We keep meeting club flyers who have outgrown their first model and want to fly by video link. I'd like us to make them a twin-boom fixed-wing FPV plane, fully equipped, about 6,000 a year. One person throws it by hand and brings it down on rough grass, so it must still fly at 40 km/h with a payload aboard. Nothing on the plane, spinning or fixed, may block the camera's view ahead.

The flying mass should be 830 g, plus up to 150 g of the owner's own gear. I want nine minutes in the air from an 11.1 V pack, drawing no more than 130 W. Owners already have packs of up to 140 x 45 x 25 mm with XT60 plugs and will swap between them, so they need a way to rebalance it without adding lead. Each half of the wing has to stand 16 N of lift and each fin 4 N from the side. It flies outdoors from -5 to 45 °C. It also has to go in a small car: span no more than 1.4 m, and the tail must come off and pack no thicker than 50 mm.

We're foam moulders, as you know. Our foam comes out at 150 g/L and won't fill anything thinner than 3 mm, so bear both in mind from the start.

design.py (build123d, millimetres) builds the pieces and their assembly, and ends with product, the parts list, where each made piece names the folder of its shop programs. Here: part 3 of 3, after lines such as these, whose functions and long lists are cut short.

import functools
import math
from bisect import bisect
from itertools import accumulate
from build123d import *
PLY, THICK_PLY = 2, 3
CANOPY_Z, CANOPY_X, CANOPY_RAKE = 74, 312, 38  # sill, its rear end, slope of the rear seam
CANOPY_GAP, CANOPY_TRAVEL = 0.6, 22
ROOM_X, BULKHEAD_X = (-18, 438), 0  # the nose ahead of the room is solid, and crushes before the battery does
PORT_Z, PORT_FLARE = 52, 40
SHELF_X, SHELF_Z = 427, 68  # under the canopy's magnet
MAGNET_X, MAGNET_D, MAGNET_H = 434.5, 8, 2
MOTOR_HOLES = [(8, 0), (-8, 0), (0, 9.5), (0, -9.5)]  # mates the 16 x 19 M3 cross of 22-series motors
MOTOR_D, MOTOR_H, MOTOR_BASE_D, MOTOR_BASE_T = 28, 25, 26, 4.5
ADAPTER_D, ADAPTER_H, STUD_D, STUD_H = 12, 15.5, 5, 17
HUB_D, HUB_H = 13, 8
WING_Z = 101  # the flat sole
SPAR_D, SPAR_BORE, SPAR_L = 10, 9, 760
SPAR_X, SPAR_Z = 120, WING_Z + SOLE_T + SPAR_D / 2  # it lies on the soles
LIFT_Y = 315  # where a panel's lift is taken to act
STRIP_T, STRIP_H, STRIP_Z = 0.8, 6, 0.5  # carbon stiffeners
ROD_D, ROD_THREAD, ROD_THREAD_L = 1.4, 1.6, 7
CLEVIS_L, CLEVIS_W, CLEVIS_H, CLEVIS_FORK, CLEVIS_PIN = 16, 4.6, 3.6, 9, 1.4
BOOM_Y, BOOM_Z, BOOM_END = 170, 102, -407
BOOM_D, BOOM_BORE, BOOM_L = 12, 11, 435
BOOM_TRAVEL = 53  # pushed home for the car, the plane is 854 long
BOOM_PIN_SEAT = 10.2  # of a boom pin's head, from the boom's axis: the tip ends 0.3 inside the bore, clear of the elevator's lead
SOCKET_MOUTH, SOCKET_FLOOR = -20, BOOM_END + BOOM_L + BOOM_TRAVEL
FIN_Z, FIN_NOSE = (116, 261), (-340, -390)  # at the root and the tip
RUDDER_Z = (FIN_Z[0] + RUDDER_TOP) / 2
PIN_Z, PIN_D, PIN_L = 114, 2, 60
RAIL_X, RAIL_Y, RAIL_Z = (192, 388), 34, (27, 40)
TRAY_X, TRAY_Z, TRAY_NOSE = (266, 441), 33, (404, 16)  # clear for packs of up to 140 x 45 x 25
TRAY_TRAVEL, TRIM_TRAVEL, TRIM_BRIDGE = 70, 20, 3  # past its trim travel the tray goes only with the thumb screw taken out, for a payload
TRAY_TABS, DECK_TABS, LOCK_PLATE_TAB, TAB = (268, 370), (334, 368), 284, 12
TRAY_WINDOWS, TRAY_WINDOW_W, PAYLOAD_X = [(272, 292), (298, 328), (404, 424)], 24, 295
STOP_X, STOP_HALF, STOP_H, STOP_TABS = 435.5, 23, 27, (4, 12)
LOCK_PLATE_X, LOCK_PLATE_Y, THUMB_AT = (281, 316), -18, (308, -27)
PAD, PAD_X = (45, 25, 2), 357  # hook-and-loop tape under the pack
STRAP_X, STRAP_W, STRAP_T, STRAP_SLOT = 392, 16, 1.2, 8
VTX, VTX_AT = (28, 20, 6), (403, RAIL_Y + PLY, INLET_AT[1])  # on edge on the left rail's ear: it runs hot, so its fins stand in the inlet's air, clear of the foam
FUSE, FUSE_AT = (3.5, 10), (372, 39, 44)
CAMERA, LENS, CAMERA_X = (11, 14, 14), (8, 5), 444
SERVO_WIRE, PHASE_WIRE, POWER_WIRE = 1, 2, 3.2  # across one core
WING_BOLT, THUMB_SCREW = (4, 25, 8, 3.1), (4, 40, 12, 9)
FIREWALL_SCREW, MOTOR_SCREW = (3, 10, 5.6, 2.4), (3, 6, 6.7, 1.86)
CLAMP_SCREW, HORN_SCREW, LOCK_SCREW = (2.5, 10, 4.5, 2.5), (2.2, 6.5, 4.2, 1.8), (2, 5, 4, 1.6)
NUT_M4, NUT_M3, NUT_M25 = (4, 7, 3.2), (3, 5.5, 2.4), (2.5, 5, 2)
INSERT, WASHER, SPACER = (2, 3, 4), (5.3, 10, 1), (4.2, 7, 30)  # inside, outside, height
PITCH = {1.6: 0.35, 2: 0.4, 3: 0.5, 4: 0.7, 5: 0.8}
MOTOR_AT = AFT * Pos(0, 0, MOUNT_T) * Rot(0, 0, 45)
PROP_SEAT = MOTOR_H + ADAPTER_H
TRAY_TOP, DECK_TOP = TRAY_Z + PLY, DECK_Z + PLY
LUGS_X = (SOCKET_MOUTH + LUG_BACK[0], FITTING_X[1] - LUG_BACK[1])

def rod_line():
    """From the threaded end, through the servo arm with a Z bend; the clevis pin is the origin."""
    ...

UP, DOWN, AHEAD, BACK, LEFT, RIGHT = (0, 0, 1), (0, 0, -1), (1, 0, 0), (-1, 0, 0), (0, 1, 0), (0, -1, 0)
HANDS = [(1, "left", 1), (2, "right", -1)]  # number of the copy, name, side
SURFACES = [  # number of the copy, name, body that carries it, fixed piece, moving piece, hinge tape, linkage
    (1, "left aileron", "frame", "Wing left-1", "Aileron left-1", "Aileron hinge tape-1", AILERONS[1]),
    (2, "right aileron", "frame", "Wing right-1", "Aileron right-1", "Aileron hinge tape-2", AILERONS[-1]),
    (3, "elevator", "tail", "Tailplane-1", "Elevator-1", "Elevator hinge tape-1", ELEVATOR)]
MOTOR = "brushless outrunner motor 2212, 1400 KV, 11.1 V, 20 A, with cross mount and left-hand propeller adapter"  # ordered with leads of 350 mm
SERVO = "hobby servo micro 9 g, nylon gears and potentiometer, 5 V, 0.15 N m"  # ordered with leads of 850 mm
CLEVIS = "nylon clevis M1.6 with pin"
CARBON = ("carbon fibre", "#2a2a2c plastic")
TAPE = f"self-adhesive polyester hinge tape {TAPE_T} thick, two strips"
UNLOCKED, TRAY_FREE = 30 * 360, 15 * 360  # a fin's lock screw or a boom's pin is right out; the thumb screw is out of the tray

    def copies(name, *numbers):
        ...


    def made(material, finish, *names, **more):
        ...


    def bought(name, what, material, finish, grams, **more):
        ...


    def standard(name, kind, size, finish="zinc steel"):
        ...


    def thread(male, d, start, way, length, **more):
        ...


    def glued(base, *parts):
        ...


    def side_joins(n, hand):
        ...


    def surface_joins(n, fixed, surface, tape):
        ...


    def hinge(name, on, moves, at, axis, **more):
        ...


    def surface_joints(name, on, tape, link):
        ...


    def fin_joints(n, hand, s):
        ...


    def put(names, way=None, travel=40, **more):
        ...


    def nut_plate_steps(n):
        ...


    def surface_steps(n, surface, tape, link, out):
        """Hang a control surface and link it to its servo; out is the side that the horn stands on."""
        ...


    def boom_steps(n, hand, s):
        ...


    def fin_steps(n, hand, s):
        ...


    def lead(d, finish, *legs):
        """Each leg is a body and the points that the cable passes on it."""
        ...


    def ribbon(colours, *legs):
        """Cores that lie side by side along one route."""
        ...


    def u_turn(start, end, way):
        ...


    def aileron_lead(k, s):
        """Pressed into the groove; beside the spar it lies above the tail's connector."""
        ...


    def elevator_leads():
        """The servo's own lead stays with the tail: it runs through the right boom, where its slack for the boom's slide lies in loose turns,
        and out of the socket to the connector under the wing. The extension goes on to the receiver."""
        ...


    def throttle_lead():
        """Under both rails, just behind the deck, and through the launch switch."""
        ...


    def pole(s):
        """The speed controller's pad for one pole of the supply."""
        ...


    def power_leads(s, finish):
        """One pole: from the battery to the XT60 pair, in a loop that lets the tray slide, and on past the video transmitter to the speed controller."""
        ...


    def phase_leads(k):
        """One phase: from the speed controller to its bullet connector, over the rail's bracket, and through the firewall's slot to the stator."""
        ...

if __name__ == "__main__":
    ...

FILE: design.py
    def video_leads():
        """Supply from the speed controller's pads, with the fuse in the red core; and one lead from the transmitter, ahead of the battery stop, to the camera."""
        pad, out = (Vector(VTX_AT) + (s * VTX[0] / 2, 1.5, 0) for s in (-1, 1))
        eye, fuse_in = Vector(ROOM_X[1] + 1.5, CAMERA[1] / 2, PORT_Z), Vector(FUSE_AT)
        fuse_out = fuse_in + (FUSE[1], 0, 0)
        return [lead(SERVO_WIRE, "red plastic", ("frame", pole(1) + (0, 0, 1), pole(1) + (0, 1, 5), pole(1) + (-3, 4, 10), *u_turn(fuse_in + (0, 10, -3), fuse_in, BACK))),
                lead(SERVO_WIRE, "red plastic", ("frame", fuse_out, pad + (0, 0, 4))),
                lead(SERVO_WIRE, "black plastic", ("frame", pole(-1) + (0, 0, 1), pole(-1) + (2, -2, 6), pad + (-5.5, 7, -2), pad + (-3.5, 2, -2), pad + (0, 0, -2))),
                *ribbon(("black", "red", "yellow"), ("frame", out + (0, 0, 7), out + (5, -0.5, 8.5), eye + (-8, STOP_HALF, 2), eye + (-1, STOP_HALF - 6, 0), eye + (-0.3, 6, 0), eye))]

    product = {
        "name": "Twin-boom fixed-wing FPV plane",
        "yearly": 6000,
        "balances": True,
        "pieces": {
            **made("foam", "white plastic", "Pod left", "Pod right", "Canopy", "Wing left", "Wing right", "Wing sole", "Aileron left", "Aileron right",
                   "Tailplane", "Elevator", "Fin"),
            **made("ASA", "white plastic", "Bolt cup", "Boom socket", "Tail fitting left", "Tail fitting right", "Fin shoe left", "Fin shoe right"),
            **made("PA6", "white plastic", "Horn", "Backing plate"),
            **made("PA6-GF30", "black plastic", "Propeller"),
            **made("stainless steel 304", "stainless steel", "Pushrod", threads=[thread(True, ROD_THREAD, (*rod_line()[0], 0), AHEAD, ROD_THREAD_L)]),
            **made("plywood", "plywood", "Canopy tongue", "Firewall", "Firewall doubler", "Nut plate", "Nut retainer", "Tray rail", "Tray",
                   "Equipment deck", "Tray lock plate", "Battery stop"),
            **bought("Boom", f"rolled carbon fibre tube {BOOM_D} x {BOOM_BORE} x {BOOM_L}, drilled for two pins", *CARBON, 12),
            **bought("Spar", f"rolled carbon fibre tube {SPAR_D} x {SPAR_BORE} x {SPAR_L}", *CARBON, 17.4),
            **bought("Wing strip", f"carbon fibre strip {STRIP_T} x {STRIP_H}", *CARBON, 2.1),
            **bought("Tail strip", f"carbon fibre strip {STRIP_T} x {STRIP_H}", *CARBON, 2.4),
            **bought("Fin pin", f"carbon fibre rod {PIN_D} x {PIN_L}", *CARBON, 0.3),
            **bought("Aileron hinge tape", TAPE, "PET", "clear", 0.5, flexible=True),
            **bought("Elevator hinge tape", TAPE, "PET", "clear", 0.6, flexible=True),
            **bought("Motor mount", MOTOR, "aluminium", "black anodised", 4.4),
            **bought("Motor base", MOTOR, "aluminium", "aluminium", 6.5,
                     threads=[thread(False, MOTOR_SCREW[0], (x, y, 0), UP, MOTOR_BASE_T) for x, y in MOTOR_HOLES]),
            **bought("Motor stator", MOTOR, "copper on silicon steel", "copper", 22),
            **bought("Motor bearing", MOTOR, "bearing steel", "steel", 1),
            **bought("Motor bell", MOTOR, "aluminium and steel", "aluminium", 25, threads=[thread(True, STUD_D, (0, 0, PROP_SEAT), UP, STUD_H, left=True)]),
            **bought("Spinner nut", "aluminium spinner nut M5, left-hand thread", "aluminium", "black anodised", 1.8,
                     threads=[thread(False, STUD_D, (0, 0, 0), UP, STUD_H - HUB_H + 0.5, left=True)]),
            **bought("Servo case", SERVO, "ABS", "black plastic", 8.2),
            **bought("Servo output", SERVO, "PA6", "white plastic", 0.8),
            **bought("Clevis", CLEVIS, "PA6", "white plastic", 0.25, threads=[thread(False, ROD_THREAD, (CLEVIS_FORK - 1, 0, 0), AHEAD, CLEVIS_L - CLEVIS_FORK + 1)]),
            **bought("Clevis pin", CLEVIS, "stainless steel", "stainless steel", 0.05),
            **bought("Battery", "lithium polymer battery 3S 11.1 V 2.2 Ah 25C with balance lead", "lithium polymer", "#27478f plastic", 185),
            **bought("Battery pad", f"self-adhesive hook-and-loop tape, both halves, {PAD[1]} wide", "fabric", "black fabric", 1),
            **bought("Battery strap", f"hook-and-loop strap, {STRAP_W} wide", "fabric", "black fabric", 2),
            **bought("Battery plug", "XT60 connector, socket half, 60 A", "PA6", "yellow plastic", 3.5),
            **bought("Power plug", "XT60 connector, plug half, 60 A", "PA6", "yellow plastic", 3.5),
            **bought("Speed controller", "brushless speed controller board 30 A, 2-4S, with 5 V 3 A regulator", "FR4", "green plastic", 26),
            **bought("Bullet connector", "bullet connector pair 3.5 mm in heat-shrink sleeve, 40 A", "brass", "black plastic", 1.2),
            **bought("Receiver", "radio receiver 2.4 GHz, 6 channels, 5 V", "ABS", "dark grey plastic", 9),
            **bought("Launch switch", "launch switch board for the throttle lead, with accelerometer and adjustable delay, 5 V, 3 A through, in heat-shrink sleeve",
                     "FR4", "black plastic", 3),  # set to 0.5 s; it arms only at power-up
            **bought("Servo plug", "servo plug, 3 poles, 2.54 mm, keyed", "PA6", "black plastic", 0.4),
            **bought("Tail lead connector", "servo extension socket, 3 poles, 2.54 mm, keyed shell with catch", "PA6", "black plastic", 0.8),
            **bought("Video transmitter", "video transmitter 5.8 GHz 200 mW, 7-24 V, with 5 V output", "aluminium", "black anodised", 7),
            **bought("Video fuse", "in-line fuse 1 A 32 V, axial, in heat-shrink sleeve", "ceramic", "black plastic", 0.3),
            **bought("Camera", "FPV nano camera 14 mm, 5 V 0.6 W", "ABS", "black plastic", 3.5),
            **bought("Thumb screw", f"nylon knurled thumb screw M4 x {THUMB_SCREW[1]} with collar", "PA6", "black plastic", 1.3,
                     threads=[thread(True, THUMB_SCREW[0], (0, 0, 0), DOWN, THUMB_SCREW[1])]),
            **bought("Thumb screw spacer", f"round nylon spacer M4 x {SPACER[2]}, outside {SPACER[1]}", "PA6", "black plastic", 0.8),  # holds the knob above the pack
            **bought("Wing bolt", "nylon pan head screw M4 x 25", "PA6", "black plastic", 0.5, threads=[thread(True, WING_BOLT[0], (0, 0, 0), DOWN, WING_BOLT[1])]),
            **standard("Clamp screw", "ISO4762", CLAMP_SCREW, "blackened steel"),
            **standard("Clamp nut", "ISO4032", NUT_M25, "blackened steel"),
            **standard("Firewall screw", "ISO7045", FIREWALL_SCREW),
            **standard("Motor screw", "ISO10642", MOTOR_SCREW),  # set with thread lock
            **standard("Fin lock screw", "ISO7045", LOCK_SCREW),  # with a nylon patch on its thread
            **standard("Boom pin", "ISO7045", LOCK_SCREW),  # the same screw
            **standard("Nut M4", "ISO4032", NUT_M4),
            **standard("Nut M3", "ISO10511", NUT_M3),
            "Horn screw": {"bought": f"TAPPING {HORN_SCREW[0]}x{HORN_SCREW[1]}"},
            "Lock insert": {"bought": f"INSERT M{INSERT[0]}x{INSERT[2]}"},
            "Boom insert": {"bought": f"INSERT M{INSERT[0]}x{INSERT[2]}"},
            "Propeller washer": {"bought": f"ISO7089 M{STUD_D}", "finish": "blackened steel"},
            "Magnet": {"bought": f"MAGNET {MAGNET_D}x{MAGNET_H}"},
        },
        "bodies": {
            "frame": ["Pod left-1"],
            "propeller": ["Motor bell-1", "Propeller-1", "Propeller washer-1", "Spinner nut-1"],
            "canopy": ["Canopy-1", "Canopy tongue-1", "Magnet-2"],
            "tray": ["Tray-1", "Battery stop-1", "Battery pad-1", "Battery-1", "Battery strap-1"],
            "tray lock": ["Thumb screw-1", "Thumb screw spacer-1"],
            "tail": [*copies("Boom", 1, 2), "Tail fitting left-1", "Tail fitting right-1", *copies("Clamp screw", 3, 4), *copies("Clamp nut", 3, 4),
                     "Tailplane-1", "Tail strip-1", "Elevator hinge tape-1", "Servo case-3", *copies("Fin pin", 1, 2), *copies("Lock insert", 1, 2),
                     *copies("Boom insert", 3, 4), *copies("Boom pin", 3, 4)],
            **{f"{hand} fin": [f"Fin-{n}", f"Fin shoe {hand}-1"] for n, hand, _ in HANDS},
            **{f"{hand} fin lock": [f"Fin lock screw-{n}"] for n, hand, _ in HANDS},
            **{f"{hand} boom pin": [f"Boom pin-{n}"] for n, hand, _ in HANDS},
            **{name: [surface, f"Horn-{n}", f"Backing plate-{n}", *copies("Horn screw", 2 * n - 1, 2 * n)] for n, name, _, _, surface, _, _ in SURFACES},
            **{f"{name} servo arm": [f"Servo output-{n}"] for n, name, *_ in SURFACES},
            **{f"{name} rod": [f"Pushrod-{n}", f"Clevis-{n}", f"Clevis pin-{n}"] for n, name, *_ in SURFACES},
        },
        "joins": [
            *glued("Pod left-1", "Pod right-1"),
            *glued("Wing left-1", "Wing right-1"),
            *glued("Canopy-1", "Canopy tongue-1", "Magnet-2"),
            *glued("Firewall doubler-1", "Firewall-1", *copies("Nut M3", 1, 2, 3, 4)),
            *glued("Equipment deck-1", *copies("Tray rail", 1, 2)),
            *glued("Equipment deck-1", "Speed controller-1", "Receiver-1"),  # double-sided tape, which peels off for a change
            *glued("Pod left-1", "Camera-1"),  # double-sided tape too
            *glued("Tray rail-1", "Video transmitter-1"),  # double-sided acrylic tape for 150 C
            *glued("Tray rail-2", "Launch switch-1"),  # double-sided tape
            *glued("Tray lock plate-1", "Tray rail-2", "Nut retainer-5"),
            *glued("Tray-1", "Battery stop-1", "Battery pad-1"),
            *glued("Thumb screw-1", "Thumb screw spacer-1"),
            *glued("Tailplane-1", "Tail strip-1", "Elevator hinge tape-1"),
            *glued("Tail strip-1", "Elevator hinge tape-1"),
            *[[f"Nut M4-{n}", f"Nut retainer-{n}", "glue"] for n in range(1, 6)],
            *[[f"Servo plug-{n}", "Receiver-1", "press"] for n in range(1, 5)],  # sprung contacts that a hand pulls apart
            ["Battery plug-1", "Power plug-1", "press"], ["Servo plug-5", "Tail lead connector-1", "press"],  # sprung contacts too
            *glued("Tray-1", "Battery strap-1"),  # it passes through two slots, which carry its pull; a dab under the tray keeps it there
            ["Battery strap-1", "Battery-1", "tie"],
            *[join for n, hand, _ in HANDS for join in side_joins(n, hand)],
            *[join for n, _, _, fixed, surface, tape, _ in SURFACES for join in surface_joins(n, fixed, surface, tape)],
        ],
        "joints": [
            hinge("propeller", "frame", "propeller", MOTOR_AT.position, AHEAD),
            *[{"name": f"{hand} boom pin", "type": "screw", "on": "frame", "moves": f"{hand} boom pin",
               "at": (LUGS_X[0], s * BOOM_Y + BOOM_PIN_SEAT - 1, BOOM_Z), "axis": LEFT, "pitch": PITCH[LOCK_SCREW[0]],
               "range": [0, UNLOCKED], "comes_out": True} for _, hand, s in HANDS],
            # Both front collars hold the tail, and their pins back them up. The clamp screws are slackened by hand to slide, and have no joints here
            {"name": "boom slide", "type": "slide", "on": "frame", "moves": "tail", "at": (0, BOOM_Y, BOOM_Z), "axis": AHEAD,
             "range": [SOCKET_MOUTH - BOOM_END - BOOM_L - 2, BOOM_TRAVEL], "comes_out": True,
             "after": {f"{hand} boom pin": UNLOCKED for _, hand, _ in HANDS}, "holds_by": ["Boom socket-1", "Boom-1"]},
            {"name": "tray lock", "type": "screw", "on": "frame", "moves": "tray lock", "at": (*THUMB_AT, TRAY_Z - PLY - 1), "axis": UP,
             "pitch": PITCH[THUMB_SCREW[0]], "range": [0, TRAY_FREE], "comes_out": True},
            {"name": "tray", "type": "slide", "on": "frame", "moves": "tray", "at": (TRAY_TABS[1], RAIL_Y, TRAY_Z), "axis": AHEAD,
             "range": [-TRAY_TRAVEL, 0], "after": {"tray lock": TRAY_FREE}, "holds_by": ["Thumb screw spacer-1", "Tray-1"]},
            {"name": "canopy", "type": "slide", "on": "frame", "moves": "canopy", "at": (MAGNET_X, 0, CANOPY_Z), "axis": AHEAD,
             "range": [0, CANOPY_TRAVEL], "loose": True, "holds_by": ["Magnet-1", "Magnet-2"]},
            *[joint for _, name, on, _, _, tape, link in SURFACES for joint in surface_joints(name, on, tape, link)],
            *[joint for hand in HANDS for joint in fin_joints(*hand)],
        ],
        "loops": [{"between": [f"{name} rod", name], "at": link["pin"], "axis": link["axis"]} for _, name, *_, link in SURFACES],
        "stops": [
            {"joint": "boom slide", "at": BOOM_TRAVEL, "between": ["Boom-1", "Boom socket-1"]},
            *[{"joint": "tray", "at": end, "between": ["Tray-1", "Tray rail-1"]} for end in (-TRAY_TRAVEL, 0)],
            *[{"joint": f"{hand} fin fold", "at": end, "between": [f"Fin shoe {hand}-1", f"Tail fitting {hand}-1"]} for _, hand, _ in HANDS for end in (0, 90)],
        ],
        "drives": [
            {"joint": "propeller", "by": ["Motor stator-1", "Motor bell-1"], "rated": 0.08, "peak": 0.13, "speed": 13000 * 6},
            *[{"joint": name, "by": [f"Servo case-{n}", f"Servo output-{n}"], "rated": 0.06, "peak": 0.15, "speed": 430} for n, name, *_ in SURFACES],
        ],
        "tools": [{"on": "Tray-1", "at": (PAYLOAD_X, 0, TRAY_TOP), "payload_kg": 0.15}],
        # Rails: 11.1 V, 55 A from the battery, by the XT60 pair and 14 AWG leads to the 30 A speed controller,
        # and from the controller's supply pads, by a 1 A fuse, to the video transmitter (0.3 A).
        # Motor: 20 A at most and 10 A with this propeller, by three 18 AWG phase leads with bullet connectors; it is sensorless and brakes electrically.
        # 5 V, 3 A from the controller's regulator, by the throttle lead and the launch switch in it to the receiver;
        # from channels 1 to 3 three cores to each servo (0.7 A stalled).
        # 5 V, 0.12 A from the video transmitter to the camera, in one lead with the video signal. It looks out through the nose, with the canopy on.
        # The pack has no fuse or protection board, as in all such planes: the controller cuts the motor at 3.2 V a cell and when it overheats.
        "cables": [
            *power_leads(1, "red rubber"), *power_leads(-1, "black rubber"), *phase_leads(-1), *phase_leads(0), *phase_leads(1),
            *aileron_lead(1, 1), *aileron_lead(0, -1), *elevator_leads(), *throttle_lead(), *video_leads(),
        ],
        "order": [
            put("Pod left-1"),
            {"group": "firewall", "steps": [put("Firewall-1"), put("Firewall doubler-1", AHEAD), put(copies("Nut M3", 1, 2, 3, 4), AHEAD)]},
            put("@firewall", RIGHT, 70), *nut_plate_steps(1), *nut_plate_steps(2),
            {"group": "cradle", "steps": [
                put("Tray rail-2"), put("Tray lock plate-1", LEFT), put("Nut retainer-5", DOWN), put("Nut M4-5", DOWN), put("Tray-1", LEFT),
                put("Tray rail-1", LEFT), put("Equipment deck-1", DOWN), put(["Battery stop-1", "Battery pad-1"], UP)]},
            put("Camera-1", RIGHT),  # for a change it draws out to the rear, with the tray slid back
            put("@cradle", RIGHT, 140), put("Pod right-1", RIGHT, 80), put("Magnet-1", UP),
            {"group": "knob", "steps": [put("Thumb screw-1"), put("Thumb screw spacer-1", DOWN, 45)]}, put("@knob", UP, 90),
            {"group": "motor", "steps": [
                put(["Motor base-1", "Motor stator-1", *copies("Motor bearing", 1, 2), "Motor bell-1", "Motor mount-1"]),
                put(copies("Motor screw", 1, 2, 3, 4), AHEAD)]},
            put("@motor", BACK, 60), put(copies("Firewall screw", 1, 2, 3, 4), BACK, 60),
            # All leads are pressed into the open groove once the soles are on
            {"group": "wing", "steps": [
                put("Wing left-1"), put("Wing right-1", RIGHT), put("Spar-1", DOWN), put("Wing sole-1", DOWN), put("Wing sole-2", DOWN),
                put(copies("Bolt cup", 1, 2, 3, 4), UP), put(copies("Boom socket", 1, 2), BACK, 110), put(copies("Clamp nut", 1, 2), LEFT, 10),
                put(copies("Boom insert", 1, 2), LEFT, 15),
                put(copies("Wing strip", 1, 2), DOWN), *surface_steps(1, *SURFACES[0][4:], DOWN), *surface_steps(2, *SURFACES[1][4:], DOWN)]},
            put("@wing", UP, 60), put(copies("Wing bolt", 1, 2, 3, 4), UP),

            {"group": "tail", "steps": [
                put("Tailplane-1"), put("Tail strip-1", BACK), *boom_steps(*HANDS[0]), *boom_steps(*HANDS[1]),
                *surface_steps(3, *SURFACES[2][4:], UP), *fin_steps(*HANDS[0]), *fin_steps(*HANDS[1])]},
            put("@tail", BACK, 60), put(copies("Clamp screw", 1, 2), RIGHT, 15), put(copies("Boom pin", 1, 2), LEFT, 15),
            {"group": "tail plug", "steps": [put("Tail lead connector-1"), put("Servo plug-5", RIGHT, 15)]}, put("@tail plug", DOWN),
            # Boards, plugs and battery go in, and come out again, at the canopy
            put(["Speed controller-1", "Receiver-1", *copies("Bullet connector", 1, 2, 3)], UP, 90), put("Power plug-1", UP, 70),
            *[put(f"Servo plug-{n}", UP, 90) for n in (4, 3, 2, 1)], put("Video fuse-1", UP, 60), put("Video transmitter-1", UP, 60),
            put("Launch switch-1", UP, 60),
            put("Propeller-1", BACK), put("Propeller washer-1", BACK), put("Spinner nut-1", BACK),
            put("Battery-1", path=[(0, 0, 2), (SHELF_X - STOP_X - 3, 0, 0), (0, 0, 80)]),  # straight down, and forward to the stop
            put("Battery strap-1", in_place="wound"), put("Battery plug-1", path=[(-9, 0, 0), (0, 0, 70)]),
            {"group": "canopy", "steps": [put("Canopy-1"), put("Canopy tongue-1", DOWN), put("Magnet-2", DOWN)]},
            put("@canopy", path=[(CANOPY_TRAVEL, 0, 0), (0, 0, 50)]),
        ],
        "show": [
            {"move": {"propeller": 720, "elevator": 18}, "seconds": 1.2, "steady": True},
            {"move": {"propeller": 1800, "elevator": 0, "left aileron": 18, "right aileron": -18}, "seconds": 1.2, "steady": True},
            {"move": {"propeller": 2880, "left aileron": -18, "right aileron": 18}, "seconds": 1.2, "steady": True},
            {"move": {"propeller": 3960, "elevator": -18, "left aileron": 0, "right aileron": 0}, "seconds": 1.2, "steady": True},
            {"move": {"propeller": 5040, "elevator": 0}, "seconds": 1.2, "steady": True},
        ],
        "spec": {
            "size": [None, 1238, None], "grams": 830, "volts": 11.1, "watts": 130, "run_hours": 0.15,
            "use": "outdoor", "celsius": [-5, 45], "rpm": 14000,
            "loads": [
                *[{"on": f"Wing {hand}-1", "newtons": 16, "way": UP, "at": (SPAR_X, s * LIFT_Y, WING_Z)} for _, hand, s in HANDS],  # 3 g as built, with the payload
                *[{"on": f"Fin-{n}", "newtons": 4, "way": (0, -s, 0), "at": (FIN_NOSE[1], s * BOOM_Y, RUDDER_Z)} for n, _, s in HANDS],  # full slip at 25 m/s
            ],
        },
    }
